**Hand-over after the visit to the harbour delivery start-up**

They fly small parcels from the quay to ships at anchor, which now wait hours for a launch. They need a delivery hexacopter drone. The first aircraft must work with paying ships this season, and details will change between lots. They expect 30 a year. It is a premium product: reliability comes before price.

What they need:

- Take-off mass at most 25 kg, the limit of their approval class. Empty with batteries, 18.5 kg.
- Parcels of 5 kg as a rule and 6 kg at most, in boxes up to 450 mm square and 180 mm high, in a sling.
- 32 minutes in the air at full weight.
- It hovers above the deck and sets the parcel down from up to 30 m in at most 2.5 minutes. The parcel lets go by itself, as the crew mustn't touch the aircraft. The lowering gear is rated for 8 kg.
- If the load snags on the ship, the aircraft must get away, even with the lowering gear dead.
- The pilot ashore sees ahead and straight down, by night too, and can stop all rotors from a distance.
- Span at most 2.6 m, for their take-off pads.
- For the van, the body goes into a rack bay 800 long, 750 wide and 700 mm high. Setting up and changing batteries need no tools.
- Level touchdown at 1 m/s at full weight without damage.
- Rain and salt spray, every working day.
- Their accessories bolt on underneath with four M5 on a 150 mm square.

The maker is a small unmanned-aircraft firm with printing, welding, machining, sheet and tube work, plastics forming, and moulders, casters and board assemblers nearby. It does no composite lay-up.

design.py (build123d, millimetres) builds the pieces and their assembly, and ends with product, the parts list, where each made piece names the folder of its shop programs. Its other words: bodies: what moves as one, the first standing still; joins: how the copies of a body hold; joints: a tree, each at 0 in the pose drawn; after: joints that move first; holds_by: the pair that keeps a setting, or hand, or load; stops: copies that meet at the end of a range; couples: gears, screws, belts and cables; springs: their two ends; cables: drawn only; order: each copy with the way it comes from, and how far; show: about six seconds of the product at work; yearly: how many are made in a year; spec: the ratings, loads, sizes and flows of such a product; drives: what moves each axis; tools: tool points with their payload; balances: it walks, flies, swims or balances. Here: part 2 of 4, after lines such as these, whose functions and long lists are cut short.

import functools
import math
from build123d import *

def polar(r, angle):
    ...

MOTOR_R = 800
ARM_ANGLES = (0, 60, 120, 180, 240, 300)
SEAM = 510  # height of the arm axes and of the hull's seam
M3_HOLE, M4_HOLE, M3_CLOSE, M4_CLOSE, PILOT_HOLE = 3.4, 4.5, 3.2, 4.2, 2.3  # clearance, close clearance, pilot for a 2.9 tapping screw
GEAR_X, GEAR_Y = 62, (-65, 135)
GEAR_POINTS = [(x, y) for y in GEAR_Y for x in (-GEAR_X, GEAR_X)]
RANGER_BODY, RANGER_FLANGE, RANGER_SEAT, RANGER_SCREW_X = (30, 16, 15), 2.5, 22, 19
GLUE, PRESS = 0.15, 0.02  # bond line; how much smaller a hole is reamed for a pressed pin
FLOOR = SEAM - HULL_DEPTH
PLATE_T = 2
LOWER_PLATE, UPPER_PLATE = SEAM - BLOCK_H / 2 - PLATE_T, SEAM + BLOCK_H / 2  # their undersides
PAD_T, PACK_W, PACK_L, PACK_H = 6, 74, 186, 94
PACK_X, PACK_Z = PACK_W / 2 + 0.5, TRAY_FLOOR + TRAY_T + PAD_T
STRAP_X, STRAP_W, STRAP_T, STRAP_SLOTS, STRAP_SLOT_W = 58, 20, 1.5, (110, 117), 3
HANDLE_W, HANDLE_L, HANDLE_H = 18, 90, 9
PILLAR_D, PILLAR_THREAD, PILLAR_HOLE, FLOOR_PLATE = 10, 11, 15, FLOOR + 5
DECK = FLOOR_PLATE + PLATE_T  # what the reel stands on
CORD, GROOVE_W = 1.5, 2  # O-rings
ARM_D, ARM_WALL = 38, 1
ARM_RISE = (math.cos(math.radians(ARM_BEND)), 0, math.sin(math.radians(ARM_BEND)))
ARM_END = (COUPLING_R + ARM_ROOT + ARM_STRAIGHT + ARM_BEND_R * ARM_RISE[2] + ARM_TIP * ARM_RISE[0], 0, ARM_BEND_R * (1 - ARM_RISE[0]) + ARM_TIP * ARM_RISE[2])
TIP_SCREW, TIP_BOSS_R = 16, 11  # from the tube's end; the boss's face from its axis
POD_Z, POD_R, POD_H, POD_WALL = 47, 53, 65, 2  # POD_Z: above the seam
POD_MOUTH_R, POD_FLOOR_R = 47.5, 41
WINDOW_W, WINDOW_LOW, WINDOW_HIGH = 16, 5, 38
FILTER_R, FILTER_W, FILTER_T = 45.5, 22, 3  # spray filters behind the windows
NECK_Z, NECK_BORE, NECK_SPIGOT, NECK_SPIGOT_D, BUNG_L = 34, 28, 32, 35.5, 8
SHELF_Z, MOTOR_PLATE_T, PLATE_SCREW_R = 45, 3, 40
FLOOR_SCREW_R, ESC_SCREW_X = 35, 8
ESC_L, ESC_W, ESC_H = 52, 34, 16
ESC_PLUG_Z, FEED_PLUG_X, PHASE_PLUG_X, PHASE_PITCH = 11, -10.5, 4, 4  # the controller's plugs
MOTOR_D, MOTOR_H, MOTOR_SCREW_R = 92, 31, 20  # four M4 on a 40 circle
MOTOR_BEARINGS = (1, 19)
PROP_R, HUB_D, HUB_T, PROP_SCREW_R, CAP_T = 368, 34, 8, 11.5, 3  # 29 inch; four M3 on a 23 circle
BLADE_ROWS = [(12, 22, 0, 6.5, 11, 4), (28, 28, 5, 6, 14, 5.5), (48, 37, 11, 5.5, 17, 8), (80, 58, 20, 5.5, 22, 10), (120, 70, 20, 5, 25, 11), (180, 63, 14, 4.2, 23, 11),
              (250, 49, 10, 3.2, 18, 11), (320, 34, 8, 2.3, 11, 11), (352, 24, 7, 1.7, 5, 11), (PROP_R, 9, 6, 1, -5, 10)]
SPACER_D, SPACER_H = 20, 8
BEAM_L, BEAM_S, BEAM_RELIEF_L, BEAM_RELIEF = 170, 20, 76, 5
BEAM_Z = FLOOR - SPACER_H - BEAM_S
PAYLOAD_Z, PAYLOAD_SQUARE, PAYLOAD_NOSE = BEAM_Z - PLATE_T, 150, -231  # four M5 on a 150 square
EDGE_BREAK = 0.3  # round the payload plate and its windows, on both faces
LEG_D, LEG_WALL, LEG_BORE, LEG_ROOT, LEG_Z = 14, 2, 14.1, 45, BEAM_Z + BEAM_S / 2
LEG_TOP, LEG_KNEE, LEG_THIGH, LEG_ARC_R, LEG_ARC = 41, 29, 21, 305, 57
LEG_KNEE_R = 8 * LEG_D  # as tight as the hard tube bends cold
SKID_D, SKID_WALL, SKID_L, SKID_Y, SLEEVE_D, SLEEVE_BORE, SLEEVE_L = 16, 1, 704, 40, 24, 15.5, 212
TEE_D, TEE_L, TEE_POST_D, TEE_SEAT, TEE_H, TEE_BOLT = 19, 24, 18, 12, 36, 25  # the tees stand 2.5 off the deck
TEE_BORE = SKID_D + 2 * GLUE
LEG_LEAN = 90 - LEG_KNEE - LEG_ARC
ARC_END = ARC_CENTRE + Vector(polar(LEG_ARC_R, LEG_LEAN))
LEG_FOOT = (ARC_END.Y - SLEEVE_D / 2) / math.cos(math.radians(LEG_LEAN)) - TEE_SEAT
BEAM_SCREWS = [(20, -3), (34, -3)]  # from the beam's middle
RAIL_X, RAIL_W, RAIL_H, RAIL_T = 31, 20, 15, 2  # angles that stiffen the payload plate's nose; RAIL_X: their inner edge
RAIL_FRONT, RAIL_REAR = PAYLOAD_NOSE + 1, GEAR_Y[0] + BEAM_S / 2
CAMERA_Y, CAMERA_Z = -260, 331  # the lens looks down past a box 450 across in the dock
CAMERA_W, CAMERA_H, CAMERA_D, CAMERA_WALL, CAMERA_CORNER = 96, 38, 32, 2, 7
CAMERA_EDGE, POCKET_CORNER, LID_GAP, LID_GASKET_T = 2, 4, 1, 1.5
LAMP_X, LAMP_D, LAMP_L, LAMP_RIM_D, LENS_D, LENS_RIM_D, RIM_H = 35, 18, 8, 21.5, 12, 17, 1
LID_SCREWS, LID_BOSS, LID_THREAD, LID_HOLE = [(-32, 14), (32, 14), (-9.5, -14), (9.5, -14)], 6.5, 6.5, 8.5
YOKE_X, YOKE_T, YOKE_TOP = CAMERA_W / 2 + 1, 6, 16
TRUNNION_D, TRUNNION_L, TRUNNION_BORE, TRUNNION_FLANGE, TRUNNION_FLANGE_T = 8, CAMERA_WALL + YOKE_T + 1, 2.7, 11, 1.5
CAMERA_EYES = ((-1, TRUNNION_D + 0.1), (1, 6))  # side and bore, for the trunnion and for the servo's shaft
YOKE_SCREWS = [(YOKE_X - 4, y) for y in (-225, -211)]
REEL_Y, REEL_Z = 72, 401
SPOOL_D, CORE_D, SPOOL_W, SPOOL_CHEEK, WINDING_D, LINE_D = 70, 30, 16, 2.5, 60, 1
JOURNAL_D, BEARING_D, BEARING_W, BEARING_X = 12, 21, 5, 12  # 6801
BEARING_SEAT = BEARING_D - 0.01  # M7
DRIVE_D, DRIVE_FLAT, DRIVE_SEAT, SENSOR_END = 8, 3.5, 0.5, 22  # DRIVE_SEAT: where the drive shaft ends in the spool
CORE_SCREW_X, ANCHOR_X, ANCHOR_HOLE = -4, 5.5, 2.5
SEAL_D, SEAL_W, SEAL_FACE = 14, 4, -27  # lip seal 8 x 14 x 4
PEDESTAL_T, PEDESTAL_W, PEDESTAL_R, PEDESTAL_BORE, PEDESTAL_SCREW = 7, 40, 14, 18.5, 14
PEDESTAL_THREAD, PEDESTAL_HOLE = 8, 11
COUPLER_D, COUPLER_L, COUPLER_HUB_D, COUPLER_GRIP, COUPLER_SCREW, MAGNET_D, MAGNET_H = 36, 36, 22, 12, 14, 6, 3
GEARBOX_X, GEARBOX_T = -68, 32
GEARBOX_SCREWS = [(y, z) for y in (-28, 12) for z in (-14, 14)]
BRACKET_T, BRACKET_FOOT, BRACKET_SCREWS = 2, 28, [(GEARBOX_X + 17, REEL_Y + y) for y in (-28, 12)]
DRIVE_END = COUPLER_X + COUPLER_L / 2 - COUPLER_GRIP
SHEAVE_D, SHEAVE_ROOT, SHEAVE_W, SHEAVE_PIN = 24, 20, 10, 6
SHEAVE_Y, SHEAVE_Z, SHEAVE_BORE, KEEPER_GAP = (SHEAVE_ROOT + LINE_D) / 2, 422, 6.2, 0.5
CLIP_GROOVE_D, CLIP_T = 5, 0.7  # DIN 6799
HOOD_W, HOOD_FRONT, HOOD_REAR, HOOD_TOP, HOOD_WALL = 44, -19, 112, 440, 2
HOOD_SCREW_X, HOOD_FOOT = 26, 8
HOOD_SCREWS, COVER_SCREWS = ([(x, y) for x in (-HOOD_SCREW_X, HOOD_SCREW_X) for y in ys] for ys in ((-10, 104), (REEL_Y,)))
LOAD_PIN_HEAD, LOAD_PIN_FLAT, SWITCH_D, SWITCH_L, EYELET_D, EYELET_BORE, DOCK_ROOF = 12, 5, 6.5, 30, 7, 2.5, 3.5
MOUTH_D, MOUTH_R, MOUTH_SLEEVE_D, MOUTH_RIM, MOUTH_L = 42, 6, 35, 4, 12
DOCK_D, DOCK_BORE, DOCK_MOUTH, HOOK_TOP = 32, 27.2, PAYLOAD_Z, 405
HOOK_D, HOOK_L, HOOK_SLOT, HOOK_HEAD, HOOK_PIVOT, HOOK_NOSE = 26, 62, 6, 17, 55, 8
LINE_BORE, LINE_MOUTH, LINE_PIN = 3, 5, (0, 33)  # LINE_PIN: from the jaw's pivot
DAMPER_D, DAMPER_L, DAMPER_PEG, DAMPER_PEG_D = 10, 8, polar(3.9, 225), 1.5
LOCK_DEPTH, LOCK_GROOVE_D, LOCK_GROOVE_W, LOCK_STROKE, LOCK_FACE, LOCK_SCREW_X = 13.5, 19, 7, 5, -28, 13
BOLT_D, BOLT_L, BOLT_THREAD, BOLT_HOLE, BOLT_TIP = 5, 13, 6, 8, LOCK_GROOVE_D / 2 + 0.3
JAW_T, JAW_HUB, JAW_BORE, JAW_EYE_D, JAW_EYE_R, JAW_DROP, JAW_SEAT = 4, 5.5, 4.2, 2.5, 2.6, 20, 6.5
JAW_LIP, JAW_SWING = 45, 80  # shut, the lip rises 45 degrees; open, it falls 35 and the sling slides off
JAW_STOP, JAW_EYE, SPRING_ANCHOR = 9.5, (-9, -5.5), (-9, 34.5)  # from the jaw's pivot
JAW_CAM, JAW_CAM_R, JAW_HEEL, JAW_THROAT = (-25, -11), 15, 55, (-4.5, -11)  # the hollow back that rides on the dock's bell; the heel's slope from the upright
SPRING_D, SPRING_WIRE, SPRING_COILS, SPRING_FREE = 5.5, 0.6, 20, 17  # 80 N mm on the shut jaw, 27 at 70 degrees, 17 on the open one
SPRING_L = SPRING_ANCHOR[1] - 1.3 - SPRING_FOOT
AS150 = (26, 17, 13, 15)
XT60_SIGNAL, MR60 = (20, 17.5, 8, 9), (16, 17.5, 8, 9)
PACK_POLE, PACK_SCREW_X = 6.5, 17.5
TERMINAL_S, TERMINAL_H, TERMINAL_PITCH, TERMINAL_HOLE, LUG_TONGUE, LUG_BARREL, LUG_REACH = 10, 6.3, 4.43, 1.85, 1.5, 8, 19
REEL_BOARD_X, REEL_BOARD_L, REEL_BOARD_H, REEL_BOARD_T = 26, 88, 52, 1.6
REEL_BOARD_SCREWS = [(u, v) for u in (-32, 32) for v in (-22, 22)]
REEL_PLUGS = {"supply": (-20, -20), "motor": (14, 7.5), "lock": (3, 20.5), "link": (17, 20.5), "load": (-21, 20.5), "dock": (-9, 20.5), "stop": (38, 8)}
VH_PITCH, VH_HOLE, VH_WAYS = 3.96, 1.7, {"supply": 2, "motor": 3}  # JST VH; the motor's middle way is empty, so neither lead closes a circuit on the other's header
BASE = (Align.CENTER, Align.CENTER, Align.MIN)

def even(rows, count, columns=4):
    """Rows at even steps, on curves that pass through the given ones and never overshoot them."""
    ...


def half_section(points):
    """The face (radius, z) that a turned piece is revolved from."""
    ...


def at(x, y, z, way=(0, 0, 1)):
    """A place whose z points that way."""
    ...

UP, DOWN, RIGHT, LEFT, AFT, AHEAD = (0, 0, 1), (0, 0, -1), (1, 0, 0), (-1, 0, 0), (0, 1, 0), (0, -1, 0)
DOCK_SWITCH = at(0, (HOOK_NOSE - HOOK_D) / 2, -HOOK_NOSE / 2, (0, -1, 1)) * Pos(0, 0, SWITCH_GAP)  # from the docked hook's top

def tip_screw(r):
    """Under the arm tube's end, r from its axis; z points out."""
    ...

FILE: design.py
def make_pod():
    """About the motor's axis; the neck points to -x."""
    shift = Vector(-MOTOR_R, 0, -POD_Z)
    mouth = Plane(Vector(ARM_END) + shift, x_dir=AFT, z_dir=ARM_RISE)
    neck = [(mouth, ARM_D / 2 + 0.5, NECK_BORE / 2), (Plane((-76, 0, NECK_Z - 2), x_dir=AFT, z_dir=(1, 0, 0.2)), 20, 15),
            (Plane((-60, 0, NECK_Z), x_dir=AFT, z_dir=RIGHT), 20.5, 16), (Plane((-40, 0, NECK_Z), x_dir=AFT, z_dir=RIGHT), 25, 16)]
    inner = POD_R - POD_WALL
    with BuildPart() as pod:
        with BuildSketch(Plane.XZ):
            with BuildLine():
                Polyline((POD_MOUTH_R + 2, POD_H), (0, POD_H), (0, 0), (POD_FLOOR_R + 2.5, 0))
                Spline((POD_FLOOR_R + 2.5, 0), (POD_R - 4.5, 4.5), (POD_R - 2, 15), (POD_R, 40), (POD_R - 0.8, 57), (POD_MOUTH_R + 2, POD_H))
            make_face()
        revolve(axis=Axis.Z)
        for plane, outside, _ in neck:
            with BuildSketch(plane):
                Circle(outside)
        loft()
        with BuildSketch(mouth):
            Circle(NECK_SPIGOT_D / 2)
        extrude(amount=-NECK_SPIGOT)
        revolve(half_section([(0, 0), (POD_FLOOR_R + 0.3, 0), (POD_FLOOR_R + 0.3, 2.2), (inner - 5, 5), (inner - 2.2, 15), (inner - 0.3, WINDOW_HIGH), (inner - 6, SHELF_Z - 4), (inner - 6, SHELF_Z),
                              (inner - 1.5, SHELF_Z), (inner - 0.3, SHELF_Z + 2), (inner - 1, 57), (POD_MOUTH_R, POD_H - 2), (POD_MOUTH_R, POD_H), (0, POD_H)]), Axis.Z, mode=Mode.SUBTRACT)
        for plane, _, bore in neck:
            with BuildSketch(plane):
                Circle(bore)
        loft(mode=Mode.SUBTRACT)
        with BuildSketch(mouth):
            Circle(NECK_BORE / 2)
        extrude(amount=-NECK_SPIGOT, mode=Mode.SUBTRACT)
        seat = half_section([(FILTER_R, WINDOW_LOW - 0.5), (inner - 4, WINDOW_LOW - 0.5), (inner - 1.7, 15), (inner, WINDOW_HIGH + 1), (FILTER_R, WINDOW_HIGH + 1)])
        with PolarLocations(0, 4, 45):
            add(extrude(seat, FILTER_W / 2, both=True, mode=Mode.PRIVATE))
        with BuildSketch(Plane.XY.offset(WINDOW_LOW)):
            with PolarLocations(POD_R - 3, 4, 45):
                Rectangle(14, WINDOW_W)
        extrude(amount=WINDOW_HIGH - WINDOW_LOW, mode=Mode.SUBTRACT)
        with BuildSketch(Plane.XY.offset(SHELF_Z)):  # seats of the motor plate
            with PolarLocations(PLATE_SCREW_R + 2, 4, 45):
                SlotCenterToCenter(4, 11)
            with PolarLocations(PLATE_SCREW_R, 4, 45):
                Circle(2.5, mode=Mode.SUBTRACT)
        extrude(amount=-6.5)
        with BuildSketch(Plane.XY.offset(PLATE_T)):  # seats of the floor
            with PolarLocations(FLOOR_SCREW_R + 3, 4):
                SlotCenterToCenter(6, 9)
            with PolarLocations(FLOOR_SCREW_R, 4):
                Circle(2, mode=Mode.SUBTRACT)
        extrude(amount=6)
        with BuildSketch(Plane.XY.offset(WINDOW_LOW)):  # slit between the outer windows
            Polygon((POD_R - 20, -POD_R + 20), (POD_R + 5, -POD_R + 10), (POD_R + 5, POD_R - 10), (POD_R - 20, POD_R - 20), align=None)
            Circle(inner - 5.2, mode=Mode.SUBTRACT)
        extrude(amount=2.5, mode=Mode.SUBTRACT)
        with Locations(Pos(shift) * tip_screw(TIP_BOSS_R)):  # keeps the screw's point from the wires
            Cylinder(3.5, NECK_BORE / 2 + 1 - TIP_BOSS_R, align=BASE)
        with Locations(Pos(shift) * tip_screw(TIP_BOSS_R + 1)):
            Cylinder(PILOT_HOLE / 2, ARM_D, align=BASE, mode=Mode.SUBTRACT)
    return pod.part


def make_pod_filter():
    with BuildPart() as pad:
        with BuildSketch():
            RectangleRounded(FILTER_W, WINDOW_HIGH - WINDOW_LOW, 1)
        extrude(amount=FILTER_T)
    return pad.part


def make_motor_plate():
    with BuildPart() as plate:
        with BuildSketch() as cross:
            for angle in (45, 135):
                SlotCenterToCenter(2 * PLATE_SCREW_R, 14, rotation=angle)
            fillet([v for v in cross.vertices() if math.hypot(v.X, v.Y) < 15], 12)
            Circle(7, mode=Mode.SUBTRACT)
            for r in (MOTOR_SCREW_R, PLATE_SCREW_R):
                with PolarLocations(r, 4, 45):
                    Circle(M4_HOLE / 2, mode=Mode.SUBTRACT)
        extrude(amount=MOTOR_PLATE_T)
    return plate.part


def make_pod_floor():
    with BuildPart() as floor:
        with BuildSketch():
            Circle(POD_FLOOR_R)
            with PolarLocations(FLOOR_SCREW_R, 4):
                Circle(M3_HOLE / 2, mode=Mode.SUBTRACT)
            with PolarLocations(ESC_SCREW_X, 2):
                Circle(M3_HOLE / 2, mode=Mode.SUBTRACT)
            with PolarLocations(FLOOR_SCREW_R - 2, 4, 45):
                Circle(2.5, mode=Mode.SUBTRACT)  # drains
        extrude(amount=PLATE_T)
    return floor.part


def make_propeller_cap():
    with BuildPart() as cap:
        with BuildSketch():
            Circle(HUB_D / 2)
            Circle(3, mode=Mode.SUBTRACT)
            with PolarLocations(PROP_SCREW_R, 4, 45):
                Circle(M3_HOLE / 2, mode=Mode.SUBTRACT)
        extrude(amount=CAP_T)
    return cap.part


# ================================================================ landing gear
def make_hard_point():
    """The hull's floor lies on its shoulder, the floor plate on its neck."""
    with BuildPart() as point:
        revolve(half_section([(M4_HOLE / 2, -SPACER_H), (SPACER_D / 2 - 0.5, -SPACER_H), (SPACER_D / 2, 0.5 - SPACER_H), (SPACER_D / 2, 0), (PILLAR_D / 2, 0),
                              (PILLAR_D / 2, FLOOR_PLATE - FLOOR - 0.5), (PILLAR_D / 2 - 0.5, FLOOR_PLATE - FLOOR), (M4_HOLE / 2, FLOOR_PLATE - FLOOR)]), Axis.Z)
    return point.part


def make_gear_beam():
    with BuildPart() as beam:
        Box(BEAM_L, BEAM_S, BEAM_S, align=BASE)
        with Locations((0, 0, BEAM_S - BEAM_RELIEF)):
            Box(BEAM_RELIEF_L, BEAM_S, BEAM_RELIEF, align=BASE, mode=Mode.SUBTRACT)
        with Locations(at(LEG_ROOT, 0, BEAM_S / 2, RIGHT), at(-LEG_ROOT, 0, BEAM_S / 2, LEFT)):
            Cylinder(LEG_BORE / 2, BEAM_L, align=BASE, mode=Mode.SUBTRACT)
        with GridLocations(2 * GEAR_X, 0, 2, 1):
            Hole(M4_HOLE / 2)
        with Locations([(side * x, y) for side in (-1, 1) for x, y in BEAM_SCREWS]):
            Hole(1.5)  # M3
    return beam.part


def make_payload_plate():
    middle, half = sum(GEAR_Y) / 2, BEAM_L / 2
    side = [(YOKE_X + YOKE_T + 2, PAYLOAD_NOSE), (YOKE_X + YOKE_T + 2, -112), (half, GEAR_Y[0] - 14), (half, GEAR_Y[1] + 14)]
    with BuildPart() as plate:
        with BuildSketch() as outline:
            Polygon(*side, *[(-x, y) for x, y in reversed(side)], align=None)
            fillet(outline.vertices(), 5)
            with Locations((0, (PAYLOAD_NOSE + GEAR_Y[0]) / 2 - 4)):
                RectangleRounded(2 * RAIL_X, GEAR_Y[0] - PAYLOAD_NOSE - 37, 12, mode=Mode.SUBTRACT)
            with Locations((0, middle)):
                RectangleRounded(2 * GEAR_X, GEAR_Y[1] - GEAR_Y[0] - BEAM_S - 6, 12, mode=Mode.SUBTRACT)
                with GridLocations(PAYLOAD_SQUARE, PAYLOAD_SQUARE, 2, 2):
                    Circle(5.5 / 2, mode=Mode.SUBTRACT)
            with Locations(GEAR_POINTS):
                Circle(M4_HOLE / 2, mode=Mode.SUBTRACT)
            with Locations([(s * x, v + y) for s in (-1, 1) for v in GEAR_Y for x, y in BEAM_SCREWS] + [(s * x, y) for s in (-1, 1) for x, y in YOKE_SCREWS]):
                Circle(M3_HOLE / 2, mode=Mode.SUBTRACT)
        extrude(amount=PLATE_T)
        chamfer([edge for edge in plate.edges().filter_by(Plane.XY) if not edge.is_closed], EDGE_BREAK)
    return plate.part


def make_leg():
    """From its root along x, falling in z. It springs back from 100 N m, a touchdown at 1 m/s with 25 kg."""
    root = Vector(LEG_ROOT, LEG_Z)
    with BuildLine() as path:
        top = Line((0, 0), (LEG_TOP, 0))
        knee = JernArc(top @ 1, top % 1, LEG_KNEE_R, -LEG_KNEE)
        thigh = PolarLine(knee @ 1, LEG_THIGH, -LEG_KNEE)
        arc = JernArc(thigh @ 1, thigh % 1, LEG_ARC_R, -LEG_ARC)
        PolarLine(arc @ 1, LEG_FOOT, LEG_LEAN - 90)
    with BuildPart() as leg:
        with BuildSketch(Plane.YZ):
            Circle(LEG_D / 2)
            Circle(LEG_D / 2 - LEG_WALL, mode=Mode.SUBTRACT)
        sweep(path=path.wire().rotate(Axis.X, 90))
        with Locations((GEAR_X - LEG_ROOT, 0, 0)):
            Cylinder(M4_CLOSE / 2, LEG_D + 2, mode=Mode.SUBTRACT)
        bolt = ARC_END - root + Vector(polar(LEG_FOOT + TEE_SEAT - TEE_BOLT, LEG_LEAN - 90))
        with Locations(at(bolt.X, 0, bolt.Y, AFT)):
            Cylinder(M3_CLOSE / 2, LEG_D + 2, mode=Mode.SUBTRACT)
    return leg.part


def tee_outline():
    with BuildSketch() as outline:
        Circle(TEE_D / 2)
        Rectangle(TEE_D, TEE_SEAT, align=(Align.CENTER, Align.MIN))
    return outline.sketch


def make_tee():
    """The skid runs along z, the leg comes from +y."""
    with BuildPart() as tee:
        extrude(tee_outline(), TEE_L / 2, both=True)
        with Locations(at(0, TEE_SEAT, 0, AFT)):
            Cylinder(TEE_POST_D / 2, TEE_H - TEE_SEAT, align=BASE)
            Cylinder(LEG_BORE / 2, TEE_H - TEE_SEAT, align=BASE, mode=Mode.SUBTRACT)
        Cylinder(TEE_BORE / 2, TEE_L, mode=Mode.SUBTRACT)
        with Locations((0, TEE_BOLT, 0)):
            Cylinder(M3_CLOSE / 2, TEE_L, mode=Mode.SUBTRACT)
    return tee.part


def make_skid():
    with BuildPart() as skid:
        Cylinder(SKID_D / 2, SKID_L)
        Cylinder(SKID_D / 2 - SKID_WALL, SKID_L, mode=Mode.SUBTRACT)
    return skid.part


def make_skid_sleeve():
    """Sponge rubber: it takes the first of a landing."""
    with BuildPart() as sleeve:
        Cylinder(SLEEVE_D / 2, SLEEVE_L, align=BASE)
        Cylinder(SLEEVE_BORE / 2, SLEEVE_L, align=BASE, mode=Mode.SUBTRACT)  # stretched on
    return sleeve.part


def make_right_rail():
    """A length of angle under the payload plate, from the front beam to the camera; z from the plate's underside."""
    outer, (x, y) = RAIL_X + RAIL_W, BEAM_SCREWS[1]
    with BuildPart() as rail:
        with BuildSketch(Plane.XZ.offset(-RAIL_REAR)):
            Polygon((RAIL_X, 0), (RAIL_X, -RAIL_T), (outer - RAIL_T, -RAIL_T), (outer - RAIL_T, -RAIL_H), (outer, -RAIL_H), (outer, 0), align=None)
        extrude(amount=RAIL_REAR - RAIL_FRONT)
        with Locations([(u, v, -RAIL_T) for u, v in [(x, GEAR_Y[0] + y)] + YOKE_SCREWS]):
            Cylinder(M3_HOLE / 2, RAIL_T, align=BASE, mode=Mode.SUBTRACT)
    return rail.part


def make_left_rail():
    with BuildPart() as rail:
        add(make_right_rail())
        mirror(about=Plane.YZ, mode=Mode.REPLACE)
    return rail.part


# ================================================================ camera; about its tilt axis, looking to -y
CAMERA_FRONT, CAMERA_BACK = -CAMERA_D / 2, CAMERA_D / 2 - CAMERA_WALL - LID_GAP
CAMERA_PORTS = [(-LAMP_X, LAMP_D + 0.2, LAMP_RIM_D), (0, LENS_D + 0.2, LENS_RIM_D), (LAMP_X, LAMP_D + 0.2, LAMP_RIM_D)]  # x, bore, rim


def camera_pocket():
    with BuildSketch(mode=Mode.PRIVATE) as pocket:
        Rectangle(CAMERA_W - 2 * CAMERA_WALL, CAMERA_H - 2 * CAMERA_WALL)
        with Locations([(x, z + math.copysign(4, z)) for x, z in LID_SCREWS]):
            SlotCenterToCenter(8, LID_BOSS, rotation=90, mode=Mode.SUBTRACT)
        corners = pocket.vertices().group_by(Axis.X)
        fillet(corners[0] + corners[-1], POCKET_CORNER)
        fillet([v for v in pocket.vertices() if abs(v.Y) > CAMERA_H / 2 - CAMERA_WALL - 0.1 and any(abs(v.X - x) < LID_BOSS / 2 + 0.1 for x, z in LID_SCREWS if z * v.Y > 0)], 2.8)
    return pocket.sketch


def make_camera_case():
    """Aluminium: it is the heat sink of lamps and camera. Lamps, lens, servo and trunnion are bonded in all round."""
    with BuildPart() as case:
        with BuildSketch(Plane.XZ.offset(-CAMERA_BACK)):
            RectangleRounded(CAMERA_W, CAMERA_H, CAMERA_CORNER)
        extrude(amount=CAMERA_BACK - CAMERA_FRONT)
        fillet(case.faces().sort_by(Axis.Y)[0].edges(), CAMERA_EDGE)
        with BuildSketch(Plane.XZ.offset(-CAMERA_BACK)):
            add(camera_pocket())
        extrude(amount=CAMERA_BACK - CAMERA_FRONT - CAMERA_WALL, mode=Mode.SUBTRACT)
        for x, bore, rim in CAMERA_PORTS:
            with Locations(at(x, CAMERA_FRONT - RIM_H, 0, AFT)):
                Cylinder(rim / 2, RIM_H, align=BASE)
                Cylinder(bore / 2, RIM_H + CAMERA_WALL, align=BASE, mode=Mode.SUBTRACT)
        for side, bore in CAMERA_EYES:
            with Locations(at(side * CAMERA_W / 2, 0, 0, (side, 0, 0))):
                Cylinder(bore / 2, 2 * CAMERA_WALL, mode=Mode.SUBTRACT)
        with Locations([at(x, CAMERA_BACK, z, AHEAD) for x, z in LID_SCREWS]):
            Cylinder(2.5 / 2, LID_THREAD, align=BASE, mode=Mode.SUBTRACT)  # M2.5
            Cylinder(2.05 / 2, LID_HOLE, align=BASE, mode=Mode.SUBTRACT)
    return case.part


def lid_outline():
    with BuildSketch(mode=Mode.PRIVATE) as outline:
        RectangleRounded(CAMERA_W, CAMERA_H, CAMERA_CORNER)
        with Locations(LID_SCREWS):
            Circle(2.9 / 2, mode=Mode.SUBTRACT)
    return outline.sketch


def make_camera_lid():
    with BuildPart() as lid:
        extrude(lid_outline(), CAMERA_WALL)
    return lid.part


def make_camera_gasket():
    with BuildPart() as gasket:  # closed-cell foam, squeezed by a third
        with BuildSketch():
            add(lid_outline())
            RectangleRounded(CAMERA_W - 10, CAMERA_H - 18, 4, mode=Mode.SUBTRACT)
        extrude(amount=LID_GASKET_T)
    return gasket.part


def make_trunnion():
    """From the inside of the case's wall. The camera's lead is potted in it."""
    bore, r, back, end = TRUNNION_BORE / 2, TRUNNION_D / 2, -TRUNNION_FLANGE_T, TRUNNION_L
    with BuildPart() as trunnion:
        revolve(half_section([(bore, back), (TRUNNION_FLANGE / 2, back), (TRUNNION_FLANGE / 2, 0), (r, 0), (r, end - 0.5), (r - 0.5, end), (bore, end)]), Axis.Z)
    return trunnion.part


def yoke_arm():
    """The right arm without its eye, from the tilt axis."""
    low, rear = BEAM_Z - CAMERA_Z, YOKE_SCREWS[1][1] + 5 - CAMERA_Y
    with BuildPart() as arm:
        with BuildSketch(Plane.YZ.offset(YOKE_X)):
            Circle(8)
            Polygon((0, -8), (PAYLOAD_NOSE - CAMERA_Y - 1, low), (rear, low), (rear, low + 10), (PAYLOAD_NOSE - CAMERA_Y, YOKE_TOP), (0, 8), align=None)
        extrude(amount=YOKE_T)
        with BuildSketch(Plane.XY.offset(low)):
            with Locations((YOKE_X - 2, (PAYLOAD_NOSE - CAMERA_Y + 1 + rear) / 2)):
                Rectangle(2 * YOKE_T + 4, rear - PAYLOAD_NOSE + CAMERA_Y - 1)
        extrude(amount=9.5)
        with Locations([(x, y - CAMERA_Y, low) for x, y in YOKE_SCREWS]):
            Cylinder(PILOT_HOLE / 2, 10, align=BASE, mode=Mode.SUBTRACT)
    return arm.part


def servo_spline(play=0):
    with BuildSketch() as spline:
        Circle(2.5 + play)
        Rectangle(4 + 2 * play, 6, mode=Mode.INTERSECT)
    return spline.sketch


def make_drive_arm():
    with BuildPart() as arm:
        add(yoke_arm())
        with BuildSketch(Plane.YZ.offset(YOKE_X)):
            add(servo_spline(0.1))
        extrude(amount=2.5, mode=Mode.SUBTRACT)
        with Locations(at(YOKE_X, 0, 0, RIGHT)):
            Cylinder(2.8 / 2, YOKE_T, align=BASE, mode=Mode.SUBTRACT)
    return arm.part


def make_idle_arm():
    with BuildPart() as arm:
        add(yoke_arm())
        mirror(about=Plane.YZ, mode=Mode.REPLACE)
        with Locations(at(-YOKE_X, 0, 0, LEFT)):
            Cylinder(TRUNNION_D / 2 + 0.2, YOKE_T, align=BASE, mode=Mode.SUBTRACT)
    return arm.part


# ================================================================ reel and hook
SPOOL_SHOULDER_D, JOURNAL_FIT = 14.5, JOURNAL_D + 0.01  # m5
JOURNAL_END = BEARING_X + BEARING_W + 0.5


def make_spool():
    """Along z; the drive shaft comes from -z, the magnet, poled across, sits at +z.
    The line is tied through the core by a leader that parts at 150 N, and twenty turns stay on at full pay-out.
    A snagged line slips the coupler, runs off and breaks the leader, with or without power."""
    cheek, seat, bore = SPOOL_W / 2 + SPOOL_CHEEK, MAGNET_D / 2 + 0.05, DRIVE_D / 2
    side = [(CORE_D / 2, SPOOL_W / 2), (SPOOL_D / 2, SPOOL_W / 2), (SPOOL_D / 2, cheek), (SPOOL_SHOULDER_D / 2, cheek), (SPOOL_SHOULDER_D / 2, BEARING_X), (JOURNAL_FIT / 2, BEARING_X)]
    with BuildPart() as spool:
        revolve(half_section([
            *side, (JOURNAL_FIT / 2, SENSOR_END - 0.5), (JOURNAL_FIT / 2 - 0.5, SENSOR_END), (seat, SENSOR_END), (seat, SENSOR_END - MAGNET_H), (0, SENSOR_END - MAGNET_H),
            (0, DRIVE_SEAT), (bore, DRIVE_SEAT), (bore, 0.5 - JOURNAL_END), (bore + 0.5, -JOURNAL_END), (JOURNAL_FIT / 2 - 0.5, -JOURNAL_END), (JOURNAL_FIT / 2, 0.5 - JOURNAL_END),
            *[(r, -z) for r, z in reversed(side)]]), Axis.Z)
        with Locations(at(0, 0, CORE_SCREW_X, LEFT)):
            Cylinder(2.5, CORE_D / 2, align=BASE, mode=Mode.SUBTRACT)  # M5
        with Locations(at(0, 0, ANCHOR_X, LEFT)):
            Cylinder(ANCHOR_HOLE / 2, CORE_D, mode=Mode.SUBTRACT)
    return spool.part


DRIVE_FIT, CORE_FLAT_L = DRIVE_D - 0.03, 9  # f7


def make_drive_shaft():
    """From the coupler through the lip seal into the spool, with a flat at each end."""
    with BuildPart() as shaft:
        with Locations((0, 0, DRIVE_END)):
            Cylinder(DRIVE_FIT / 2, DRIVE_SEAT - DRIVE_END, align=BASE)
        chamfer(shaft.edges().filter_by(GeomType.CIRCLE), 0.5)
        for side, z, length in ((1, DRIVE_END, COUPLER_GRIP), (-1, DRIVE_SEAT - CORE_FLAT_L, CORE_FLAT_L)):
            with Locations((side * (DRIVE_FLAT + 1), 0, z)):
                Box(2, DRIVE_D, length, align=BASE, mode=Mode.SUBTRACT)
    return shaft.part


def pedestal_outline():
    with BuildSketch() as outline:
        with BuildLine():
            foot = [(PEDESTAL_W / 2, DECK - REEL_Z + 14), (PEDESTAL_W / 2, DECK - REEL_Z)]
            Polyline(polar(PEDESTAL_R, 15), *foot, *[(-x, y) for x, y in reversed(foot)], polar(PEDESTAL_R, 165))
            CenterArc((0, 0), PEDESTAL_R, 15, 150)
        make_face()
    return outline.sketch


def make_pedestal():
    """The bearing goes in from +z; y is up."""
    with BuildPart() as pedestal:
        extrude(pedestal_outline(), -PEDESTAL_T)
        CounterBoreHole(PEDESTAL_BORE / 2, BEARING_SEAT / 2, BEARING_W)
        with Locations([at(x, DECK - REEL_Z, -PEDESTAL_T / 2, AFT) for x in (-PEDESTAL_SCREW, PEDESTAL_SCREW)]):
            Cylinder(1.5, PEDESTAL_THREAD, align=BASE, mode=Mode.SUBTRACT)  # M3
            Cylinder(1.25, PEDESTAL_HOLE, align=BASE, mode=Mode.SUBTRACT)
    return pedestal.part


BRACKET_FRONT, BRACKET_REAR, BRACKET_BORE, BRACKET_H = -38, 22, 12, REEL_Z + 21 - DECK


def make_motor_bracket():
    """Its foot runs to +x from the gearbox's face; y is from the reel's axis."""
    with BuildPart() as bracket:
        with BuildSketch(Plane.XZ.offset(-BRACKET_REAR)) as angle:
            Polygon((0, 0), (BRACKET_FOOT, 0), (BRACKET_FOOT, BRACKET_T), (BRACKET_T, BRACKET_T), (BRACKET_T, BRACKET_H), (0, BRACKET_H), align=None)
            for radius, corner in ((BRACKET_T, (BRACKET_T, BRACKET_T)), (2 * BRACKET_T, (0, 0))):
                fillet(angle.vertices().sort_by_distance(corner)[0], radius)
        extrude(amount=BRACKET_REAR - BRACKET_FRONT)
        with Locations([(x - GEARBOX_X, y - REEL_Y, 0) for x, y in BRACKET_SCREWS] + [at(0, y, REEL_Z - DECK + z, RIGHT) for y, z in GEARBOX_SCREWS]):
            Cylinder(M4_HOLE / 2, BRACKET_T, align=BASE, mode=Mode.SUBTRACT)
        with Locations(at(0, 0, REEL_Z - DECK, RIGHT)):
            Cylinder(BRACKET_BORE / 2, BRACKET_T, align=BASE, mode=Mode.SUBTRACT)
    return bracket.part


SHEAVE_GROOVE = 3


def make_sheave():
    with BuildPart() as sheave:
        Cylinder(SHEAVE_D / 2, SHEAVE_W)
        with BuildSketch(Plane.XZ):
            with Locations((SHEAVE_D / 2, 0)):
                Rectangle(SHEAVE_D - SHEAVE_ROOT, SHEAVE_GROOVE)
        revolve(axis=Axis.Z, mode=Mode.SUBTRACT)
        Hole(SHEAVE_BORE / 2)
    return sheave.part

def make_reel_housing():
    """A closed hood over spool and sheave with the hook's dock in its front; about the line, z from the floor plate.
    It is bedded on that plate in sealant and open only to the outside, so the wet line stays out of the hull."""
    length, middle, high, hook = HOOD_REAR - HOOD_FRONT, (HOOD_REAR + HOOD_FRONT) / 2, HOOD_TOP - DECK, HOOK_TOP - DECK
    axle, lock, sheave, mouth = REEL_Z - DECK, hook - LOCK_DEPTH, SHEAVE_Z - DECK, DOCK_MOUTH + MOUTH_R - DECK
    board_screws = [at(REEL_BOARD_X, REEL_Y + u, axle + v, LEFT) for u, v in REEL_BOARD_SCREWS]
    with BuildPart() as housing:
        with Locations((0, middle, 0)):
            Box(HOOD_W, length, high, align=BASE)
        fillet(housing.edges().filter_by(Axis.X).group_by(Axis.Z)[-1], 8)
        with BuildSketch():
            with Locations((0, middle)):
                RectangleRounded(HOOD_W + 2 * HOOD_FOOT, length + 2 * HOOD_FOOT, 4)
        extrude(amount=HOOD_WALL)
        with Locations([(x * 0.9, y) for x, y in HOOD_SCREWS + COVER_SCREWS]):
            Box(14, 9, 9.5, align=BASE)
        with Locations((SENSOR_END, REEL_Y, 0)):  # the angle sensor reads the magnet through this skin
            Box(3, JOURNAL_D + 6, axle + 9, align=BASE)
        with Locations(at(SEAL_FACE, REEL_Y, axle, RIGHT)):
            Cylinder(SEAL_D / 2 + 3, -SEAL_FACE, align=BASE)
        with BuildSketch(Plane.YZ) as room:
            with Locations((middle, 0)):
                Rectangle(length - 2 * HOOD_WALL, high - HOOD_WALL, align=(Align.CENTER, Align.MIN))
            fillet(room.vertices().group_by(Axis.Y)[-1], 8 - HOOD_WALL)
        extrude(amount=HOOD_W / 2 - HOOD_WALL, both=True, mode=Mode.SUBTRACT)
        with Locations(board_screws):
            Cylinder(3.2, 10, align=BASE)
        with Locations((0, SHEAVE_Y, sheave + SHEAVE_D / 2 + KEEPER_GAP)):  # keeps a slack line in the groove
            Box(SHEAVE_W, 8, HOOD_TOP - SHEAVE_Z - SHEAVE_D / 2 - KEEPER_GAP - 1, align=BASE)
        with Locations((0, 0, mouth)):
            Cylinder(DOCK_D / 2, hook + DOCK_ROOF - mouth, align=BASE)
        for z, tall in ((0, 3), (hook, DOCK_ROOF)):  # webs that tie the dock to the walls
            with Locations((0, 0, z)):
                Box(HOOD_W - 1, -2 * HOOD_FRONT - 1, tall, align=BASE)
        with Locations((0, LOCK_FACE + 8, lock)):
            Box(2 * LOCK_SCREW_X + 8, 16, 18)
        with Locations(Pos(0, 0, hook) * DOCK_SWITCH):
            Cylinder(SWITCH_D / 2 + 2, 18, align=BASE)
            Cylinder(SWITCH_D / 2 + GLUE, 38, mode=Mode.SUBTRACT)
        with Locations([at(side * (SHEAVE_W / 2 + 0.4), SHEAVE_Y, sheave, (side, 0, 0)) for side in (-1, 1)]):
            Cylinder(6, (HOOD_W - SHEAVE_W) / 2 - 1, align=BASE)
        with Locations((HOOD_W / 2, SHEAVE_Y, sheave + LOAD_PIN_FLAT + 0.2)):  # clocks the load pin
            Box(3, LOAD_PIN_HEAD, 3, align=(Align.MIN, Align.CENTER, Align.MIN))
        revolve(half_section([(0, mouth), (DOCK_BORE / 2, mouth), (DOCK_BORE / 2, hook - HOOK_NOSE), (DOCK_BORE / 2 - HOOK_NOSE, hook), (EYELET_D / 2 + GLUE, hook),
                              (EYELET_D / 2 + GLUE, hook + DOCK_ROOF), (0, hook + DOCK_ROOF)]), Axis.Z, mode=Mode.SUBTRACT)
        with Locations(at(0, SHEAVE_Y, sheave, RIGHT)):
            Cylinder(SHEAVE_PIN / 2 + 0.05, HOOD_W, mode=Mode.SUBTRACT)
        with BuildSketch(Plane.YZ):
            with Locations((REEL_Y, 0)):
                SlotCenterToCenter(2 * axle, JOURNAL_D + 2, rotation=90)
        extrude(amount=SENSOR_END + 0.5, mode=Mode.SUBTRACT)
        with Locations(at(SEAL_FACE, REEL_Y, axle, RIGHT)):
            Cylinder(SEAL_D / 2 + GLUE, SEAL_W, align=BASE, mode=Mode.SUBTRACT)
            Cylinder(DRIVE_D / 2 + 1, -SEAL_FACE, align=BASE, mode=Mode.SUBTRACT)
        with Locations(at(0, LOCK_FACE, lock, AFT)):
            Cylinder(BOLT_D / 2 + 0.3, -LOCK_FACE, align=BASE, mode=Mode.SUBTRACT)
        with Locations([at(x, LOCK_FACE, lock, AFT) for x in (-LOCK_SCREW_X, LOCK_SCREW_X)] + [(x, y, 0) for x, y in HOOD_SCREWS] + board_screws):
            Cylinder(PILOT_HOLE / 2, 8.5, align=BASE, mode=Mode.SUBTRACT)
        with Locations(COVER_SCREWS):
            Cylinder(2, 7, align=BASE, mode=Mode.SUBTRACT)  # M3 inserts
    return housing.part


MOUTH_SEAT = DOCK_D + 2 * GLUE


def make_dock_mouth():
    """A hard-anodised bell: the line runs on it when the aircraft leans, and it gathers the hook's nose."""
    r = DOCK_BORE / 2
    with BuildPart() as mouth:
        with BuildSketch(Plane.XZ):
            with BuildLine():
                Polyline((r + MOUTH_R, 0), (MOUTH_D / 2, 0), (MOUTH_D / 2, MOUTH_RIM), (MOUTH_SLEEVE_D / 2, MOUTH_RIM), (MOUTH_SLEEVE_D / 2, MOUTH_L), (MOUTH_SEAT / 2, MOUTH_L),
                         (MOUTH_SEAT / 2, MOUTH_R), (r, MOUTH_R))
                CenterArc((r + MOUTH_R, MOUTH_R), MOUTH_R, 180, 90)
            make_face()
        revolve(axis=Axis.Z)
    return mouth.part


HOOK_PINS = [(0, 0, 4), (JAW_STOP, 0, 3), (*SPRING_ANCHOR, 2.5), (*LINE_PIN, 3)]  # from the jaw's pivot, and diameter


def make_hook_body():
    """z from its top. The line goes down the middle and ends in a spliced eye round the pin in the slot."""
    low, high = -LOCK_DEPTH - LOCK_GROOVE_W / 2, -LOCK_DEPTH + LOCK_GROOVE_W / 2
    with BuildPart() as body:
        revolve(half_section([(LINE_MOUTH / 2, 0), (HOOK_D / 2 - HOOK_NOSE, 0), (HOOK_D / 2, -HOOK_NOSE), (HOOK_D / 2, high), (LOCK_GROOVE_D / 2, high), (LOCK_GROOVE_D / 2, low), (HOOK_D / 2, low),
                              (HOOK_D / 2, 1 - HOOK_L), (HOOK_D / 2 - 1, -HOOK_L), (0, -HOOK_L), (0, -HOOK_HEAD - 1), (LINE_BORE / 2, -HOOK_HEAD - 1),
                              (LINE_BORE / 2, (LINE_BORE - LINE_MOUTH) / 2)]), Axis.Z)
        with Locations((0, 0, -HOOK_L)):
            Box(HOOK_D, HOOK_SLOT, HOOK_L - HOOK_HEAD, align=BASE, mode=Mode.SUBTRACT)
        for x, z, d in HOOK_PINS:
            with Locations(at(x, 0, z - HOOK_PIVOT, AFT)):
                Cylinder((d - PRESS) / 2, HOOK_D, mode=Mode.SUBTRACT)
        with Locations(at(0, 0, -HOOK_PIVOT, AFT)):
            Cylinder((DAMPER_D - PRESS) / 2, HOOK_D, align=BASE, mode=Mode.SUBTRACT)
    return body.part


def make_hook_jaw():
    """About its pivot. One ear stops it shut, the other open.
    Its back is a cam on the dock's bell: drawn in, the hook shuts; let go, the spring helps the empty hook out."""
    r, ear = HOOK_D / 2, [(0, 1.5), (JAW_STOP + 2, 1.5), (JAW_STOP + 2, 6), (0, 6)]
    top, lip = JAW_EYE[1] + JAW_EYE_R, Vector(0, -JAW_DROP) + Vector(polar(JAW_SEAT, JAW_LIP - 90))
    sole = Vector(0, -JAW_DROP) + Vector(polar(r, 180 + JAW_HEEL))
    heel = sole + Vector(polar(r, 90 + JAW_HEEL))
    with BuildPart() as jaw:
        with BuildSketch() as outline:
            with Locations((0, -JAW_DROP)):
                Circle(r)
            Polygon(heel, sole, (0, -JAW_DROP), (0, top), (JAW_EYE[0], top), (JAW_EYE[0] - JAW_EYE_R, JAW_EYE[1]), align=None)
            with Locations(JAW_CAM):
                Circle(JAW_CAM_R, mode=Mode.SUBTRACT)
            fillet(outline.vertices().sort_by(Axis.X)[0], 1.5)
            with Locations((0, -JAW_DROP)):
                Circle(JAW_SEAT, mode=Mode.SUBTRACT)
            Polygon((-JAW_SEAT, -JAW_DROP), lip, lip + Vector(polar(r + 2, JAW_LIP)), (r, -JAW_HUB), (-1, -JAW_HUB), JAW_THROAT, align=None, mode=Mode.SUBTRACT)
            fillet(outline.vertices().sort_by_distance(lip + Vector(polar(r - 2, JAW_LIP)))[0], 1.5)
            Circle(JAW_HUB)
            with Locations(JAW_EYE):
                Circle(JAW_EYE_R)
            Polygon(*[(x, -y) for x, y in reversed(ear)], align=None)
            Polygon(*ear, align=None, rotation=JAW_SWING)
            Circle(JAW_BORE / 2, mode=Mode.SUBTRACT)
            with Locations(JAW_EYE):
                Circle(JAW_EYE_D / 2, mode=Mode.SUBTRACT)
            with Locations(DAMPER_PEG):
                Circle(DAMPER_PEG_D / 2 + 0.05, mode=Mode.SUBTRACT)
        extrude(amount=JAW_T)
    return jaw.part


def make_lock_bolt():
    """From its tip; it screws onto the solenoid's plunger."""
    with BuildPart() as bolt:
        Cylinder(BOLT_D / 2, BOLT_L, align=BASE)
        chamfer(bolt.faces().sort_by(Axis.Z)[0].edges(), 0.5)
        with Locations((0, 0, BOLT_L)):
            Hole(1.5, BOLT_THREAD)  # M3
            Hole(1.25, BOLT_HOLE)
    return bolt.part


def make_jaw_spring():
    with BuildPart() as spring:
        Cylinder(SPRING_D / 2, SPRING_L, align=BASE)
        Hole(SPRING_D / 2 - SPRING_WIRE)
    return spring.part


def make_reel_board():
    with BuildPart() as board:
        with BuildSketch():
            RectangleRounded(REEL_BOARD_L, REEL_BOARD_H, 3)
            with Locations(REEL_BOARD_SCREWS):
                Circle(M3_CLOSE / 2, mode=Mode.SUBTRACT)
            for plug, ways in VH_WAYS.items():
                with Locations(REEL_PLUGS[plug]):
                    with GridLocations(VH_PITCH, 0, ways, 1):
                        Circle(VH_HOLE / 2, mode=Mode.SUBTRACT)
        extrude(amount=REEL_BOARD_T)
    return board.part


# ================================================================ bought units
def make_motor_base():
    with BuildPart() as base:
        Cylinder(26, 6, align=BASE)
        Cylinder(13, MOTOR_H - 7, align=BASE)
        Hole(9)
        with Locations([(0, 0, z) for z in (0, MOTOR_BEARINGS[1])]):
            Cylinder(BEARING_D / 2, BEARING_W + MOTOR_BEARINGS[0], align=BASE, mode=Mode.SUBTRACT)
        with PolarLocations(MOTOR_SCREW_R, 4, 45):
            Cylinder(2, 6, align=BASE, mode=Mode.SUBTRACT)  # M4
    return base.part


def make_motor_stator():
    with BuildPart() as stator:
        with BuildSketch(Plane.XY.offset(9)):
            Circle(29)
            with PolarLocations(34.5, 36):
                Rectangle(13, 4.2)
            Circle(13, mode=Mode.SUBTRACT)
            with PolarLocations(21, 6):
                Circle(5, mode=Mode.SUBTRACT)
        extrude(amount=13)
    return stator.part


def make_motor_bell():
    r = MOTOR_D / 2
    with BuildPart() as bell:
        revolve(half_section([(0, 0.5), (JOURNAL_D / 2 - 0.02, 0.5), (JOURNAL_D / 2 - 0.02, 24.5), (HUB_D / 2, 24.5), (HUB_D / 2 + 2, 27.5), (r - 6, 25.5), (r - 4.3, 23), (r - 4.3, 7), (r, 7), (r, 27),
                              (r - 2, 29), (HUB_D / 2 + 2, MOTOR_H - 0.5), (HUB_D / 2, MOTOR_H), (5, MOTOR_H), (5, MOTOR_H + 4), (0, MOTOR_H + 4)]), Axis.Z)
        with BuildSketch(Plane.XY.offset(24)):
            with PolarLocations(0, 8):
                Polygon(polar(21, -11), polar(r + 4, -16), polar(r + 4, 16), polar(21, 11), align=None)
        extrude(amount=8, mode=Mode.SUBTRACT)
        with BuildSketch(Plane.XY.offset(26.5)):
            Circle(r)
            Circle(r - 3, mode=Mode.SUBTRACT)
        extrude(amount=1.5)
        with PolarLocations(PROP_SCREW_R, 4, 45):
            Hole(1.5)  # M3
    return bell.part


def airfoil(r, chord, pitch, thick, lead, height):
    """A blade's section at radius r, its leading edge toward +y."""
    nose, along = Vector(r, lead, height), Vector(0, *polar(1, 180 + pitch))
    normal = Vector(0, *polar(1, 90 + pitch))
    stations = [(1, 0.06), (0.7, 0.32), (0.35, 0.5), (0.1, 0.38)]
    points = [nose + along * (chord * s) + normal * (side * thick * t + (r > HUB_D) * 0.1 * chord * s * (1 - s)) for side in (1, -1) for s, t in stations[::side]]
    return Face(Wire([Edge.make_spline(points[:4] + [nose] + points[4:], parameters=[0, 1, 2, 2.8, 3.3, 3.8, 4.6, 5.6, 6.6]), Edge.make_line(points[-1], points[0])]))


@functools.cache
def make_left_propeller():
    """Turns anticlockwise, seen from above."""
    with BuildPart() as propeller:
        Cylinder(HUB_D / 2, HUB_T, align=BASE)
        blade = loft([airfoil(*row) for row in even(BLADE_ROWS, 20, 2)], mode=Mode.PRIVATE)
        with PolarLocations(0, 2):
            add(blade)
        Hole(5.05)
        with PolarLocations(PROP_SCREW_R, 4, 45):
            Hole(M3_CLOSE / 2)
    return propeller.part


def make_right_propeller():
    with BuildPart() as propeller:
        add(make_left_propeller())
        mirror(about=Plane.XZ, mode=Mode.REPLACE)
    return propeller.part


def make_unit(length, width, height, holes=(), fins=0, feet=0):
    """A cased electronic unit on its mounting face, with M3 holes, cooling fins and feet."""
    with BuildPart() as unit:
        with BuildSketch(Plane.XY.offset(feet)):
            RectangleRounded(length, width, 3)
        extrude(amount=height - feet)
        chamfer(unit.faces().sort_by(Axis.Z)[-1].edges(), 1)
        if fins:
            with Locations((0, 0, height)):
                with GridLocations(4, 0, fins, 1):
                    Box(2, width - 22, 6, mode=Mode.SUBTRACT)
        if holes:
            with Locations(*holes):
                if feet:
                    Cylinder(3.5, feet, align=BASE)
                Cylinder(1.5, 7, align=BASE, mode=Mode.SUBTRACT)
    return unit.part


def make_puck(d, h, edge=1):
    with BuildPart() as puck:
        Cylinder(d / 2, h, align=BASE)
        chamfer(puck.faces().sort_by(Axis.Z)[-1].edges(), edge)
    return puck.part


def make_ring(outside, bore, width):
    with BuildPart() as ring:
        Cylinder(outside / 2, width, align=BASE)
        Hole(bore / 2)
    return ring.part


def make_turned(*profile):
    with BuildPart() as piece:
        revolve(half_section(profile), Axis.Z)
    return piece.part


def make_bung(body, ways):
    """A rubber plug that grips its leads; ways: x and diameter of each."""
    with BuildPart() as bung:
        add(body)
        for x, d in ways:
            with Locations((x, 0)):
                Hole(d / 2)
    return bung.part


def make_drain_nut():
    with BuildPart() as nut:
        add(make_ring(17, 12, 4))
        with PolarLocations(0, 2, angular_range=180):
            Box(18, 3, 1.5, align=BASE, mode=Mode.SUBTRACT)
    return nut.part


def make_e_clip():
    with BuildPart() as clip:
        add(make_ring(11, CLIP_GROOVE_D, CLIP_T))
        with BuildSketch():
            Polygon((0, -2), (6, -2), (6, 2), (0, 2), align=None)
        extrude(amount=CLIP_T, mode=Mode.SUBTRACT)
    return clip.part


def make_sheave_pin():
    """From under its head, whose flat looks to +x. It weighs the line: touchdown, release, slack and snag."""
    r, groove = SHEAVE_PIN / 2, -HOOD_W - 0.3
    with BuildPart() as pin:
        revolve(half_section([(0, groove - 3), (r - 0.5, groove - 3), (r, groove - 2.5), (r, groove - CLIP_T - 0.05), (CLIP_GROOVE_D / 2, groove - CLIP_T - 0.05), (CLIP_GROOVE_D / 2, groove),
                              (r, groove), (r, 0), (LOAD_PIN_HEAD / 2, 0), (LOAD_PIN_HEAD / 2, LOAD_PIN_HEAD), (0, LOAD_PIN_HEAD)]), Axis.Z)
        with Locations((LOAD_PIN_FLAT + 1, 0, 0)):
            Box(2, LOAD_PIN_HEAD, LOAD_PIN_HEAD, align=BASE, mode=Mode.SUBTRACT)
    return pin.part


def make_eyelet():
    with BuildPart() as eyelet:
        add(make_ring(EYELET_D, EYELET_BORE, DOCK_ROOF))
        fillet(eyelet.edges().filter_by(GeomType.CIRCLE).group_by(SortBy.RADIUS)[0], 1.5)
    return eyelet.part


def make_damper_case():
    """From the face of the hook's slot; the jaw's pin runs through it."""
    return make_turned((3.05, 0), (DAMPER_D / 2 - 0.3, 0), (DAMPER_D / 2, 0.3), (DAMPER_D / 2, DAMPER_L), (2, DAMPER_L), (2, 4.1), (3.05, 4.1))


def make_damper_rotor():
    """In the jaw's coordinates; its peg turns with the jaw."""
    disc = (JAW_T - HOOK_SLOT) / 2
    with BuildPart() as rotor:
        revolve(half_section([(2.05, -0.1), (2.05, disc - 4), (3, disc - 4), (3, disc + 0.1), (DAMPER_D / 2 - 0.2, disc + 0.1), (DAMPER_D / 2 - 0.2, -0.1)]), Axis.Z)
        with Locations((*DAMPER_PEG, -0.1)):
            Cylinder(DAMPER_PEG_D / 2, 3, align=BASE)
    return rotor.part


def make_rangefinder():
    """On its lens face."""
    with BuildPart() as lidar:
        add(make_unit(*RANGER_BODY))
        with BuildSketch():
            SlotCenterToCenter(2 * RANGER_SCREW_X, 8)
            with GridLocations(2 * RANGER_SCREW_X, 0, 2, 1):
                Circle(M3_CLOSE / 2, mode=Mode.SUBTRACT)
        extrude(amount=RANGER_FLANGE)
    return lidar.part


def esc_ports(z=0):
    """The mouths of the controller's feed and phase sockets, about the pod's axis; x points out."""
    return [Pos(x, side * ESC_W / 2, ESC_PLUG_Z - MR60[2] / 2 - z) * Rot(0, 0, 90 * side) for x, side in ((FEED_PLUG_X, 1), (PHASE_PLUG_X, -1))]


def make_controller():
    with BuildPart() as controller:
        add(make_unit(ESC_L, ESC_W, ESC_H, [(-ESC_SCREW_X, 0), (ESC_SCREW_X, 0)], fins=7))
        for port, (width, _, height, _) in zip(esc_ports(PLATE_T), (XT60_SIGNAL, MR60)):
            with BuildSketch(Plane(port * Plane.YZ.location)):
                add(xt_key(width, height))
            extrude(amount=-7, mode=Mode.SUBTRACT)
    return controller.part


def make_terminal():
    with BuildPart() as terminal:  # without its nine solder pins
        Box(TERMINAL_S, TERMINAL_S, TERMINAL_H, align=BASE)
        with Locations((0, 0, TERMINAL_H)):
            Hole(2.5, TERMINAL_H - 0.5)  # M5
    return terminal.part


def make_cable_lug():
    with BuildPart() as lug:
        with BuildSketch():
            Circle(TERMINAL_S / 2)
            Rectangle(LUG_BARREL - 1, LUG_REACH - 10, align=(Align.CENTER, Align.MIN))
            Circle(5.3 / 2, mode=Mode.SUBTRACT)
        extrude(amount=LUG_TONGUE)
        with Locations(at(0, LUG_REACH, LUG_BARREL / 2 + 0.2, AHEAD)):
            Cylinder(LUG_BARREL / 2, 12, align=BASE)
    return lug.part


def make_o_ring(bore):
    with BuildPart() as ring:
        Torus((bore + CORD) / 2, CORD / 2)
    return ring.part


def make_pack():
    with BuildPart() as pack:
        Box(PACK_W, PACK_L, PACK_H, align=BASE)
        fillet(pack.edges(), 4)
        with BuildSketch(Plane.YZ):  # its webbing handle
            with Locations((0, PACK_H)):
                RectangleRounded(HANDLE_L, 2 * HANDLE_H, 7)
                RectangleRounded(HANDLE_L - 2 * STRAP_T, 2 * (HANDLE_H - STRAP_T), 7 - STRAP_T, mode=Mode.SUBTRACT)
        extrude(amount=HANDLE_W / 2, both=True)
    return pack.part


def make_strap():
    """Over the pack, at each end tight round a bar of the upper plate and back onto itself, in reach of the hatch; z from that plate's underside."""
    slack = (STRAP_SLOT_W - STRAP_T) / 2
    inner, outer = STRAP_SLOTS[0] + slack, STRAP_SLOTS[1] - slack
    edge, bar = Vector(PACK_L / 2 - 1, PACK_Z + PACK_H - UPPER_PLATE + STRAP_T / 2), Vector(inner, PLATE_T + STRAP_T / 2)
    lap = [bar + (edge - bar) * share + Vector(STRAP_T, 0) for share in (0, 0.8)]
    half = [Vector(0, edge.Y), edge, bar, Vector(inner, -STRAP_T / 2), Vector(outer, -STRAP_T / 2), Vector(outer, bar.Y), *lap]
    with BuildPart() as strap:
        with BuildSketch(Plane.YZ):
            for a, b in zip(half, half[1:]):
                SlotCenterPoint((a + b) / 2, b, STRAP_T)
            mirror(about=Plane.YZ)
        extrude(amount=STRAP_W / 2, both=True)
    return strap.part


def make_xt_socket(width, length, height, _):
    """A board socket; its mouth is at x = 0 and looks to +x."""
    with BuildPart() as socket:
        Box(length, width, height, align=(Align.MAX, Align.CENTER, Align.MIN))
        with BuildSketch(Plane.YZ):
            add(xt_key(width, height))
        extrude(amount=-7, mode=Mode.SUBTRACT)
    return socket.part


def xt_key(width, height):
    """The keyed outline of an XT plug's nose."""
    with BuildSketch() as key:
        with Locations((0, height / 2)):
            Rectangle(width - 1.6, height - 1.6)
        chamfer(key.vertices().group_by(Axis.X)[0], height / 5)
    return key.sketch


def make_xt_plug(width, _, height, length):
    with BuildPart() as plug:
        with Locations((length / 2, 0, height / 2)):
            Box(length, width, height - 0.4)
        with BuildSketch(Plane.YZ):
            offset(xt_key(width, height), PRESS, kind=Kind.INTERSECTION)
        extrude(amount=-7)
    return plug.part


def make_pack_socket():
    """AS150U panel socket on the face of its flange."""
    width, length, height, _ = AS150
    with BuildPart() as socket:
        with BuildSketch():
            SlotOverall(2 * PACK_SCREW_X + 7, height + 3)
            with GridLocations(2 * PACK_SCREW_X, 0, 2, 1):
                Circle(1.5, mode=Mode.SUBTRACT)
        extrude(amount=-5)
        with Locations((0, 0, -length)):
            Box(width, height, length, align=BASE)
        with BuildSketch(Plane((0, -height / 2, 0))):
            add(xt_key(width, height))
        extrude(amount=-7, mode=Mode.SUBTRACT)
    return socket.part


def make_connector(length, width, height):
    with BuildPart() as connector:  # a latched header with its plug in, as one block
        Box(length, width, height, align=BASE)
        with Locations((0, 0, height)):
            Box(length / 2, width / 3, 1, mode=Mode.SUBTRACT)
    return connector.part


def make_gearmotor():
    """About its output shaft, which leaves the face x = 0 toward +x."""
    with BuildPart() as motor:
        with BuildSketch(Plane.YZ):
            with Locations((-9, 0)):
                RectangleRounded(58, 40, 4)
        extrude(amount=-GEARBOX_T)
        with Locations(at(-GEARBOX_T / 2, -38, 4, AHEAD)):
            Cylinder(15.5, 66, align=BASE)
        with Locations([at(0, y, z, LEFT) for y, z in GEARBOX_SCREWS]):
            Cylinder(2, 8, align=BASE, mode=Mode.SUBTRACT)  # M4
        with Locations(at(0, 0, 0, LEFT)):
            Cylinder(DRIVE_D / 2 + 0.02, 24, align=BASE, mode=Mode.SUBTRACT)
    return motor.part


def d_shaft():
    with BuildSketch() as shaft:
        Circle(DRIVE_D / 2)
        with Locations((DRIVE_FLAT + 1, 0)):
            Rectangle(2, DRIVE_D, mode=Mode.SUBTRACT)
    return shaft.sketch


def make_gearmotor_shaft():
    with BuildPart() as shaft:
        with BuildSketch():
            Circle(DRIVE_D / 2)
        extrude(amount=-24)
        extrude(d_shaft(), BRACKET_T + 1 + COUPLER_GRIP)
    return shaft.part


def make_coupler_half(side, body_d):
    """The slip coupling's drum (side 1) or its sprung hub (side -1); plates and cross slide aren't drawn."""
    with BuildPart() as half:
        revolve(half_section([(r, side * z) for r, z in ((0, 0), (body_d / 2, 0), (body_d / 2, 9), (body_d / 2 - 1, 10), (COUPLER_HUB_D / 2, 10), (COUPLER_HUB_D / 2, COUPLER_L / 2), (0, COUPLER_L / 2))]), Axis.Z)
        with BuildSketch(Plane.XY.offset(side * COUPLER_L / 2)):
            add(d_shaft())
        extrude(amount=-side * COUPLER_GRIP, mode=Mode.SUBTRACT)
        with Locations(at(DRIVE_FLAT, 0, side * COUPLER_SCREW, RIGHT)):
            Cylinder(2, COUPLER_D, align=BASE, mode=Mode.SUBTRACT)  # M4
    return half.part


def make_solenoid():
    with BuildPart() as solenoid:
        with BuildSketch():
            SlotOverall(2 * LOCK_SCREW_X + 8, 16)
            with GridLocations(2 * LOCK_SCREW_X, 0, 2, 1):
                Circle(M3_CLOSE / 2, mode=Mode.SUBTRACT)
        extrude(amount=2)
        Cylinder(8, 30, align=BASE)
        Cylinder(2.03, 18 + LOCK_STROKE, align=BASE, mode=Mode.SUBTRACT)
    return solenoid.part


def make_camera_module():
    with BuildPart() as module:
        with Locations((0, CAMERA_FRONT + CAMERA_WALL, 0)):
            Box(19, 20, 17, align=(Align.CENTER, Align.MIN, Align.CENTER))
        with Locations(at(0, CAMERA_FRONT + CAMERA_WALL, 0, AHEAD)):
            Cylinder(LENS_D / 2, 2.5, align=BASE)
    return module.part


SERVO_L, SERVO_FACE = 26, CAMERA_W / 2 - CAMERA_WALL


def make_servo():
    with BuildPart() as servo:
        with Locations((SERVO_FACE, 0, 6.5)):
            Box(SERVO_L, 12, 19.5, align=(Align.MAX, Align.CENTER, Align.MAX))
        with Locations(at(SERVO_FACE, 0, 0, LEFT)):
            Cylinder(2.52, 8, align=BASE, mode=Mode.SUBTRACT)
    return servo.part


def make_servo_output():
    with BuildPart() as output:
        with BuildSketch(Plane.YZ.offset(YOKE_X)):
            Circle(2.5)
        extrude(amount=SERVO_FACE - 8 - YOKE_X)
        with BuildSketch(Plane.YZ.offset(YOKE_X)):
            add(servo_spline())
        extrude(amount=2.5)
        with Locations(at(YOKE_X + 2.5, 0, 0, LEFT)):
            Cylinder(1.25, 6, align=BASE, mode=Mode.SUBTRACT)  # M2.5
    return output.part


def make_button():
    with BuildPart() as button:
        with Locations((0, 0, -10)):
            Cylinder(4.75, 10, align=BASE)
            Cylinder(3.5, 17, align=BASE)
            Cylinder(2, 22, align=BASE)
            Box(6, 0.6, 10.2)
    return button.part


def make_button_nut():
    with BuildPart() as nut:
        with BuildSketch():
            RegularPolygon(5, 6, major_radius=False)
            Circle(3.5, mode=Mode.SUBTRACT)
        extrude(amount=2)
    return nut.part


# ================================================================ standard fasteners
HEADS = {"ISO4762": {3: (5.5, 3), 4: (7, 4)}, "ISO7380": {2.5: (4.7, 1.4), 3: (5.7, 1.65), 4: (7.6, 2.2), 5: (9.5, 2.75)}, "TAPPING": {2.9: (5.5, 2.4)}}


def make_screw(name):
    kind, size = name.split()
    d, length = map(float, size.lstrip("M").split("x"))
    across, high = HEADS[kind][d]
    r = across / 2
    head = {"ISO4762": [(r, 0.9 * high), (0.9 * r, high)], "ISO7380": [(r, 0.15 * high), (0.9 * r, 0.4 * high), (0.45 * r, high)], "TAPPING": [(r, 0.55 * high), (0.65 * r, high)]}[kind]
    tip = [(0.1 * d, -length), (d / 2, 0.8 * d - length)] if kind == "TAPPING" else [(0.38 * d, -length), (d / 2, 0.12 * d - length)]
    with BuildPart() as screw:
        revolve(half_section([(0, -length), *tip, (d / 2, 0), (r, 0), *head, (0, high)]), Axis.Z)
        with BuildSketch(Plane.XY.offset(high)):
            RegularPolygon((0.45 if kind == "ISO4762" else 0.36) * d, 6)
        extrude(amount=-0.55 * high, mode=Mode.SUBTRACT)
    return screw.part


def make_flanged_screw():
    """ISO 7380-2 M3 x 6."""
    with BuildPart() as screw:
        add(make_screw("ISO7380 M3x6"))
        Cylinder(6.9 / 2, 0.7, align=BASE)
    return screw.part


def make_set_screw(d, length):
    return make_turned((0, -length), (0.38 * d, -length), (d / 2, 0.12 * d - length), (d / 2, 0), (0.28 * d, 0), (0.28 * d, -0.39 * length), (0, -0.39 * length))


def make_lock_nut(d):
    flats, body, high = {3: (5.5, 2.4, 4), 4: (7, 3.2, 5)}[d]
    with BuildPart() as nut:
        with BuildSketch():
            RegularPolygon(flats / 2, 6, major_radius=False)
        extrude(amount=body)
        Cylinder(flats / 2 - 0.3, high, align=BASE)
        Hole(d / 2)
    return nut.part


def make_dowel(d, length):
    return make_turned((0, 0), (0.4 * d, 0), (d / 2, d / 10), (d / 2, length - d / 10), (0.4 * d, length), (0, length))


def make_insert(d, length):
    return make_turned((d / 2, 0), (d / 2 + 0.5, 0), (d / 2 + 0.5, -length), (d / 2, -length))


# ================================================================ places
HULL = Pos(0, 0, SEAM)
ARMS = [HULL * Rot(0, 0, angle) for angle in ARM_ANGLES]
PODS = [arm * Pos(MOTOR_R, 0, POD_Z) for arm in ARMS]
